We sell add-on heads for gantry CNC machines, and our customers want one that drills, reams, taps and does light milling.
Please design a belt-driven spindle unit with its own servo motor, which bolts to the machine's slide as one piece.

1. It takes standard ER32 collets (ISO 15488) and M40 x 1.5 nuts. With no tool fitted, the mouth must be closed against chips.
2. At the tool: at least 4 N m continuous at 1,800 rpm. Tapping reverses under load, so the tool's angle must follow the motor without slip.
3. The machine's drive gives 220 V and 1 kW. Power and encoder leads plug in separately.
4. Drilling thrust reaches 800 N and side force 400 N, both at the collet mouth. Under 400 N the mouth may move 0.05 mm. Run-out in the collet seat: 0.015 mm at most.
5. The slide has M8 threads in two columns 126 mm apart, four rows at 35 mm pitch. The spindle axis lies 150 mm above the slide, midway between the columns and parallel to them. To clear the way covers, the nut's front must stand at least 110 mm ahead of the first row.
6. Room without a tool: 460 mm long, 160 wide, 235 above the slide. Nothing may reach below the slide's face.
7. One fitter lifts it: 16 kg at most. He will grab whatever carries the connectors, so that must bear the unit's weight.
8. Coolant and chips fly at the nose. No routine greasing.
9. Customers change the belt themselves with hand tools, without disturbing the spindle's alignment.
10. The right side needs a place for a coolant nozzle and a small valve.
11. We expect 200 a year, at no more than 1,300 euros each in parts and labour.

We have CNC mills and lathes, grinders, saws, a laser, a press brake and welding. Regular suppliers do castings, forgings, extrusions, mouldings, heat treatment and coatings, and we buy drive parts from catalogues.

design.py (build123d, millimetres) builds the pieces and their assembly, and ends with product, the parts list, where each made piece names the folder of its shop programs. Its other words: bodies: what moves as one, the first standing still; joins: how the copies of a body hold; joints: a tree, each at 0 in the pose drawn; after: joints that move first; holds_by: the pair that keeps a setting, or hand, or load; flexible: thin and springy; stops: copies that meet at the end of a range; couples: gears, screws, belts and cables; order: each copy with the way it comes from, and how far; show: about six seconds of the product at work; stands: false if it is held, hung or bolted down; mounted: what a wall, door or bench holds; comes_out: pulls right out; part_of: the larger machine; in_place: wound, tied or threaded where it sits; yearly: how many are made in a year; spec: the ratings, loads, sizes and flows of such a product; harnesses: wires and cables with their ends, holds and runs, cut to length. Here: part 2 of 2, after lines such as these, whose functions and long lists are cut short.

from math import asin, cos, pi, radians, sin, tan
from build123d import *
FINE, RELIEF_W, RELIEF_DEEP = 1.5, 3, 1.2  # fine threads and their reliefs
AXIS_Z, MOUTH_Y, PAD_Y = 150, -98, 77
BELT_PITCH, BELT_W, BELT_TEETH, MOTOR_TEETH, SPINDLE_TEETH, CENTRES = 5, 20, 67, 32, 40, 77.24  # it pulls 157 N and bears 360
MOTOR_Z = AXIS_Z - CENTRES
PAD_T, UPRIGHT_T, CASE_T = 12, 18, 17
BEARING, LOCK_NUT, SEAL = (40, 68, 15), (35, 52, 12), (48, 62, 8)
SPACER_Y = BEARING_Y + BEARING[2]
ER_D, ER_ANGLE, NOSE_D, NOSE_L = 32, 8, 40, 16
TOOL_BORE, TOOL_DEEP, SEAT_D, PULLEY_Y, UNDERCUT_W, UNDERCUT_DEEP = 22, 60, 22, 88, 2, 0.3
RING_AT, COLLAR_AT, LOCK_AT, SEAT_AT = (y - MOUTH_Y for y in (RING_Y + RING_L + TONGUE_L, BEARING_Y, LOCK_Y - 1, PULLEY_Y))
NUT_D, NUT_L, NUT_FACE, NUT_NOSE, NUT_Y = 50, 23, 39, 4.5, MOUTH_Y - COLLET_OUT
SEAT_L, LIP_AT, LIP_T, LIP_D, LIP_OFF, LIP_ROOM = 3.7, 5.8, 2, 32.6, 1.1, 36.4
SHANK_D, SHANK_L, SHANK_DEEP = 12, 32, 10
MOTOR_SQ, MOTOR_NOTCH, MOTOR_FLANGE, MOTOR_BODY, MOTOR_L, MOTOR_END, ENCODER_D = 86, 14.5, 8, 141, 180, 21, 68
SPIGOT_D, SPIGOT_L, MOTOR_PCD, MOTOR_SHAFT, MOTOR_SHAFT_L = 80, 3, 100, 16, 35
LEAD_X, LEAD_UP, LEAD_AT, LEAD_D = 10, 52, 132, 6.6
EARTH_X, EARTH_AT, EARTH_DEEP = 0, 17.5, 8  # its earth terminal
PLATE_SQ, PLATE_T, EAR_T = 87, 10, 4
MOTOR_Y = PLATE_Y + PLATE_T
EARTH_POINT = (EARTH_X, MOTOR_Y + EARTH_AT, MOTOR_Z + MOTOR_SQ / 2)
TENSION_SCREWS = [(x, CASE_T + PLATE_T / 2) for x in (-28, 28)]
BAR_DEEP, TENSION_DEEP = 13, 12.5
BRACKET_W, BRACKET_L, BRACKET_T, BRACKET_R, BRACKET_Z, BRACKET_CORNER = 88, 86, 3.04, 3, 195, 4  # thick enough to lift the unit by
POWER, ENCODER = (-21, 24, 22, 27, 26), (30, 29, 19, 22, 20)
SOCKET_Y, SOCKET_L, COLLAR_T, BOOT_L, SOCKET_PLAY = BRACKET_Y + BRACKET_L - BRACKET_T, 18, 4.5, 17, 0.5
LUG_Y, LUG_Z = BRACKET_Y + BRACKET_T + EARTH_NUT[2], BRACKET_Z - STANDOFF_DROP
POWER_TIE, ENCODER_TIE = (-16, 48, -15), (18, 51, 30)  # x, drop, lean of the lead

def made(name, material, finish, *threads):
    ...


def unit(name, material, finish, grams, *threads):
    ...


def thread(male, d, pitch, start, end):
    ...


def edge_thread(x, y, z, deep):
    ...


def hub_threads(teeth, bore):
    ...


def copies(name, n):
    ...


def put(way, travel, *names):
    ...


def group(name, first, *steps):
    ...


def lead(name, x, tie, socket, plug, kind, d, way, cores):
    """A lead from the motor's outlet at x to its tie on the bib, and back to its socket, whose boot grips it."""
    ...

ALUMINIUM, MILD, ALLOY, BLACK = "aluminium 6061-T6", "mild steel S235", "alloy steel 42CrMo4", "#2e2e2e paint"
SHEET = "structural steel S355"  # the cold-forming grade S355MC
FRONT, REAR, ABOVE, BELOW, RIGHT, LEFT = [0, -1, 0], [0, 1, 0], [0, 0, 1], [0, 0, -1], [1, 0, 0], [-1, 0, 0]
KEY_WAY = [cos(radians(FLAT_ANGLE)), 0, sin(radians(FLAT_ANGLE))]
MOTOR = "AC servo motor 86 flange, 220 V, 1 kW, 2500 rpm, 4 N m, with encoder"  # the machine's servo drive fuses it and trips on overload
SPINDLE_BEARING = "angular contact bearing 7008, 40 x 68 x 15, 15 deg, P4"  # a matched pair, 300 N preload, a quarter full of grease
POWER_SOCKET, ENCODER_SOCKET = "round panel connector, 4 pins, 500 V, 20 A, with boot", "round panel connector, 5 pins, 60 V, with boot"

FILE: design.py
product = {
    "name": "Belt-driven ER32 spindle unit with servo motor",
    "yearly": 200,
    "pieces": {
        **made("Base", MILD, BLACK), **made("Pedestal", ALUMINIUM, BLACK), **made("Upright", ALUMINIUM, BLACK),
        **made("Belt case", ALUMINIUM, BLACK), **made("Belt cover", MILD, BLACK), **made("Tension bar", MILD, BLACK),
        **made("Motor plate", MILD, BLACK, *[edge_thread(x, PLATE_SQ / 2, y - CASE_T, TENSION_DEEP) for x, y in TENSION_SCREWS]),
        **made("Connector bracket", SHEET, BLACK), **made("Side bracket", SHEET, BLACK),
        **made("Housing", "steel C45", "blackened steel"),
        **made("Nose cap", ALUMINIUM, "aluminium"), **made("Labyrinth ring", ALUMINIUM, "aluminium"),
        **made("Spindle shaft", ALLOY, "ground steel", thread(True, NOSE_D, FINE, 0, NOSE_L), thread(True, LOCK_NUT[0], FINE, LOCK_AT + RELIEF_W, SEAT_AT)),
        **made("Spacer", "steel C45", "ground steel"), **made("Outer spacer", "steel C45", "ground steel"), **made("Thrust ring", ALLOY, "ground steel"),
        **made("Plug disc", ALUMINIUM, "aluminium"), **made("Plug shank", "steel C45", "blackened steel"),
        "Collet": unit("collet ER32, 12 mm, ISO 15488 B", "spring steel", "ground steel", 150),
        "Collet nut": unit("collet nut ER32 UM, M40 x 1.5, 50 x 23, six slots, hardened and balanced", ALLOY, "blackened steel", 135,
                           thread(False, NOSE_D, FINE, LIP_AT + LIP_T + RELIEF_W, NUT_L)),
        **{f"{end} bearing {ring}": unit(SPINDLE_BEARING, "bearing steel 100Cr6", "ground steel", grams)
           for end in ("Front", "Rear") for ring, grams in (("inner", 105), ("outer", 86))},
        "Lock nut": unit("precision lock nut M35 x 1.5, 52 x 12, radial screws", ALLOY, "blackened steel", 103, thread(False, LOCK_NUT[0], FINE, 0, LOCK_NUT[2])),
        "Lip seal": unit("rotary shaft seal 48 x 62 x 8, type AS, nbr", "rubber NBR", "black rubber", 24),
        "O-ring": {"bought": "ORING 81x1.5"},
        "Key": unit("parallel key DIN6885 A 6 x 6 x 18, steel C45", "steel C45", "bright steel", 5),
        "Spindle pulley": unit("timing pulley HTD 5M, 40 teeth, 20 mm belt, bore 22, keyway, no hub, no flanges", ALUMINIUM, "aluminium", 147,
                               *hub_threads(SPINDLE_TEETH, SEAT_D)),
        "Motor pulley": unit("timing pulley HTD 5M, 32 teeth, 20 mm belt, bore 16, keyway, no hub", ALUMINIUM, "aluminium", 111,
                             *hub_threads(MOTOR_TEETH, MOTOR_SHAFT)),
        "Belt": {**unit("timing belt HTD 5M, 20 wide, endless, 335 long, 67 teeth", "rubber", "black rubber", 23), "flexible": True},
        "Servo motor": unit(MOTOR, "aluminium and steel", BLACK, 3700, edge_thread(EARTH_X, MOTOR_SQ / 2, -EARTH_AT, EARTH_DEEP)),
        "Motor shaft": unit(MOTOR, "steel C45", "steel", 280),
        "Power socket": unit(POWER_SOCKET, "PA6", "#2f9a3c plastic", 20, thread(True, POWER[2], 1, 0, SOCKET_L)),
        "Power boot": unit(POWER_SOCKET, "PA6", "black plastic", 8),
        "Power socket nut": unit("hex lock nut M22x1, 26 across flats, 2.5 high", "brass", "nickel", 4, thread(False, POWER[2], 1, 0, 2.5)),
        "Encoder socket": unit(ENCODER_SOCKET, "PA6", "#2f9a3c plastic", 14, thread(True, ENCODER[2], 1, 0, SOCKET_L)),
        "Encoder boot": unit(ENCODER_SOCKET, "PA6", "black plastic", 5),
        "Encoder socket nut": unit("hex lock nut M19x1, 22 across flats, 2.5 high", "brass", "nickel", 3, thread(False, ENCODER[2], 1, 0, 2.5)),
        "Standoff": unit("aluminium round spacer M6 x 20, plain, outside 12", ALUMINIUM, "aluminium", 4),
        "Earth washer": unit("spring lock washer M4, DIN 127 B, 4.1 x 7.6 x 0.9", "spring steel", "zinc steel", 0.2),
        "Dowel": {"bought": "ISO2338 6x16"},
        **{name: {"bought": size, "finish": "zinc steel"} for name, size in {
            "Base screw": "ISO7380 M6x16", "Pedestal screw": "ISO4762 M6x20", "Cartridge screw": "ISO4762 M5x16", "Saddle screw": "ISO4762 M8x70",
            "Cap screw": "ISO4762 M4x12", "Ring screw": "ISO4026 M4x6", "Hub screw": "ISO4026 M5x6", "Plug screw": "ISO10642 M4x12",
            "Case screw": "ISO4762 M6x30", "Clamp screw": "ISO7380 M6x35", "Clamp washer": "ISO7089 M6", "Motor screw": "ISO4762 M6x16",
            "Bar screw": "ISO4762 M5x16", "Tension screw": "ISO4017 M4x20", "Jam nut": "ISO4035 M4", "Gauge screw": "ISO7380 M8x10",
            "Cover screw": "ISO7380 M4x10", "Bracket stud": "ISO4026 M6x45", "Bracket nut": "ISO4032 M6", "Earth screw": "ISO4017 M4x8",
            "Side screw": "ISO4762 M4x12", "Side washer": "ISO7089 M4", "Earth stud": "ISO4017 M4x16", "Earth nut": "ISO4032 M4"}.items()},
    },
    "bodies": {
        "frame": ["Base-1"],
        "rotor": ["Motor shaft-1", "Motor pulley-1", "Hub screw-3", "Hub screw-4"],
        "spindle": ["Spindle shaft-1", "Front bearing inner-1", "Spacer-1", "Rear bearing inner-1", "Thrust ring-1", "Lock nut-1", "Key-1",
                    "Spindle pulley-1", *copies("Hub screw", 2), "Labyrinth ring-1", "Ring screw-1"],
        "nut": ["Collet nut-1", "Collet-1"],  # the collet travels with the nut but does not turn with it
        "plug": ["Plug shank-1", "Plug disc-1", "Plug screw-1"],
    },
    "joins": [
        *[[ring, "Spindle shaft-1", "press"] for ring in ("Front bearing inner-1", "Rear bearing inner-1")],
        *[[dowel, "Base-1", "press"] for dowel in copies("Dowel", 2)],
        ["Lip seal-1", "Nose cap-1", "press"], ["Collet-1", "Collet nut-1", "snap"],
        # Thread locker; the frame's other screws and nuts take it too, save those that set the belt or carry earth
        *[[screw, pulley, "glue"] for screw, pulley in zip(copies("Hub screw", 4), 2 * ["Spindle pulley-1"] + 2 * ["Motor pulley-1"])],
        ["Ring screw-1", "Labyrinth ring-1", "glue"], ["Plug screw-1", "Plug shank-1", "glue"],
        *[[stud, "Belt case-1", "glue"] for stud in copies("Bracket stud", 2)],
    ],
    "joints": [
        {"name": "motor", "type": "hinge", "on": "frame", "moves": "rotor", "at": [0, MOTOR_Y, MOTOR_Z], "axis": FRONT},
        {"name": "spindle", "type": "hinge", "on": "frame", "moves": "spindle", "at": [0, SPACER_Y, AXIS_Z], "axis": FRONT},
        {"name": "loosen", "type": "screw", "on": "spindle", "moves": "nut", "at": [0, MOUTH_Y, AXIS_Z], "axis": FRONT,
         "pitch": FINE, "range": [0, 8 * 360], "comes_out": True},  # on a shank 1 under size it goes three turns past 0
        {"name": "unplug", "type": "slide", "on": "nut", "moves": "plug", "at": [0, NUT_Y, AXIS_Z], "axis": FRONT,
         "range": [0, SHANK_L + 2], "comes_out": True, "after": {"loosen": 360}, "holds_by": ["Collet-1", "Plug shank-1"]},
    ],
    "stops": [{"joint": "loosen", "at": 0, "between": ["Collet-1", "Spindle shaft-1"]}],
    "couples": [{"follows": "spindle", "drive": "motor", "between": ["Spindle pulley-1", "Motor pulley-1"], "belt": "Belt-1",
                 "ratio": MOTOR_TEETH / SPINDLE_TEETH}],
    "harnesses": [
        lead("Power", -LEAD_X, POWER_TIE, POWER, "M23 4", "4x0.75 cable", 6.4, [134, [-7, 166, 120], "tie", 71],
             [("U", "red", 4), ("V", "white", 4), ("W", "black", 4), ("PE", "green-yellow", 0)]),
        lead("Encoder", LEAD_X, ENCODER_TIE, ENCODER, "M17 5", "4x0.14 screened cable", 4.4, [135, [5, 166, 120], "tie", 72, [30, 165, 165]],
             [("+5V", "red", 0.2), ("0V", "black", 0.2), ("D+", "blue", 0.02), ("D-", "white", 0.02), ("Screen", "grey", 0)]),
        {"name": "Earth", "after": "Bracket nut-2", "runs": [["motor", 65, "stud"]],  # bonds the frame to the earthed motor
         "ends": {"motor": {"on": "Servo motor-1", "by": "ring M4", "at": EARTH_POINT, "out": REAR, "row": ABOVE},
                  "stud": {"on": "Earth stud-1", "by": "ring M4", "at": [0, LUG_Y, LUG_Z], "out": BELOW, "row": REAR}},
         "wires": [["PE", "motor.1", "stud.1", "1.5 mm2 green-yellow"]]},
    ],
    "order": [
        group("cap", ["Nose cap-1"], put(REAR, 30, "Lip seal-1")),
        group("cartridge", ["Spindle shaft-1"],
              put(REAR, 130, "Front bearing inner-1", "Front bearing outer-1"), put(REAR, 120, "Spacer-1"), put(REAR, 120, "Outer spacer-1"),
              put(REAR, 80, "Rear bearing inner-1", "Rear bearing outer-1"), put(REAR, 60, "Thrust ring-1"), put(REAR, 60, "Lock nut-1"),
              put(REAR, 130, "Housing-1"), put(FRONT, 100, "O-ring-1"),
              put(FRONT, 100, "@cap"), put(FRONT, 70, *copies("Cap screw", 6)),
              put(FRONT, 60, "Labyrinth ring-1"), put([-v for v in KEY_WAY], 20, "Ring screw-1"),
              put(KEY_WAY, 20, "Key-1"), put(REAR, 40, "Spindle pulley-1"),
              put(KEY_WAY, 40, "Hub screw-1"), put([KEY_WAY[2], 0, -KEY_WAY[0]], 40, "Hub screw-2")),
        group("drive", ["Servo motor-1", "Motor shaft-1"], put(FRONT, 50, "Motor plate-1"), put(REAR, 160, *copies("Motor screw", 4)),
              put(FRONT, 40, "Motor pulley-1"), put(RIGHT, 40, "Hub screw-3"), put(ABOVE, 40, "Hub screw-4"),
              put(BELOW, 10, *copies("Jam nut", 2)), put(BELOW, 30, *copies("Tension screw", 2))),
        group("case", ["Belt case-1"], put(BELOW, 20, "Tension bar-1"), put(BELOW, 30, *copies("Bar screw", 2)), put(REAR, 20, *copies("Bracket stud", 2))),
        group("chuck", ["Collet nut-1"], put(REAR, 30, "Collet-1")),  # hooked behind the lip at a slant
        group("plug", ["Plug shank-1"], put(FRONT, 10, "Plug disc-1"), put(FRONT, 20, "Plug screw-1")),
        group("bracket", ["Connector bracket-1"], put(FRONT, 20, "Earth stud-1"), put(REAR, 15, "Earth nut-1")),
        {"put": ["Base-1"]}, put(ABOVE, 20, *copies("Dowel", 2)), put(ABOVE, 30, "Pedestal-1"), put(REAR, 60, "Upright-1"),
        put(BELOW, 30, *copies("Base screw", 7)), put(REAR, 40, *copies("Pedestal screw", 2)),  # both feet are seated before they are tied
        put(FRONT, 120, "@cartridge"), put(BELOW, 120, *copies("Saddle screw", 2)), put(REAR, 40, *copies("Cartridge screw", 6)),
        put(REAR, 40, "@case"), put(REAR, 40, *copies("Case screw", 2)), put(REAR, 50, "@drive"),
        {"put": ["Belt-1"], "in_place": "wound"},  # comes in on the raised motor's pulley, and is slid onto the other through the open case
        put(REAR, 20, *copies("Clamp washer", 4)), put(REAR, 45, *copies("Clamp screw", 4)),
        put(LEFT, 20, "Gauge screw-1"), put(REAR, 40, "Belt cover-1"), put(REAR, 20, *copies("Cover screw", 2)),
        put(REAR, 40, *copies("Standoff", 2)), put(REAR, 20, "@bracket"), put(REAR, 15, *copies("Bracket nut", 2)),
        put(REAR, 15, "Earth washer-1"), put(REAR, 15, "Earth nut-2"), put(ABOVE, 10, "Earth washer-2"), put(ABOVE, 10, "Earth screw-1"),
        *[step for name in ("Power", "Encoder") for step in (put(FRONT, 25, f"{name} socket-1", f"{name} boot-1"), put(REAR, 25, f"{name} socket nut-1"))],
        put(RIGHT, 40, "Side bracket-1"), put(RIGHT, 30, *copies("Side washer", 2)), put(RIGHT, 30, *copies("Side screw", 2)),
        put(FRONT, 40, "@chuck"), put(FRONT, 45, "@plug"),
    ],
    "show": [{"move": {"loosen": 360}, "seconds": 0.8}, {"move": {"unplug": 25}, "seconds": 0.6}, {"move": {"unplug": 0}, "seconds": 0.6},
             {"move": {"loosen": 0}, "seconds": 0.8}, {"move": {"motor": 1620}, "seconds": 3.5, "steady": True}],
    "stands": False, "mounted": ["Base-1"], "part_of": "CNC gantry machine",
    "spec": {
        "size": [144, 412, 210], "grams": 14200,
        "volts": 220, "watts": 1000,
        "mates": [["Spindle shaft-1", "ER32 chuck"], ["Collet nut-1", "ER32 nut"]],
        # The rated 5 N m is the motor's torque times the ratio; belt, bearings and seal take about 0.3 of it
        "work": [{"drive": "motor", "by": "motor", "out": "spindle", "travel": 360 * MOTOR_TEETH / SPINDLE_TEETH, "newtons": 5000, "rated": 4000}],
        "loads": [{"joint": "spindle", "newton_metres": 5}, {"on": "Spindle shaft-1", "newtons": 800, "way": REAR, "at": [0, MOUTH_Y, AXIS_Z]},
                  {"on": "Spindle shaft-1", "newtons": 400, "way": RIGHT, "at": [0, MOUTH_Y, AXIS_Z]},
                  {"on": "Connector bracket-1", "newtons": 150, "way": BELOW, "at": [0, SOCKET_Y, BRACKET_Z]}],
    },
}
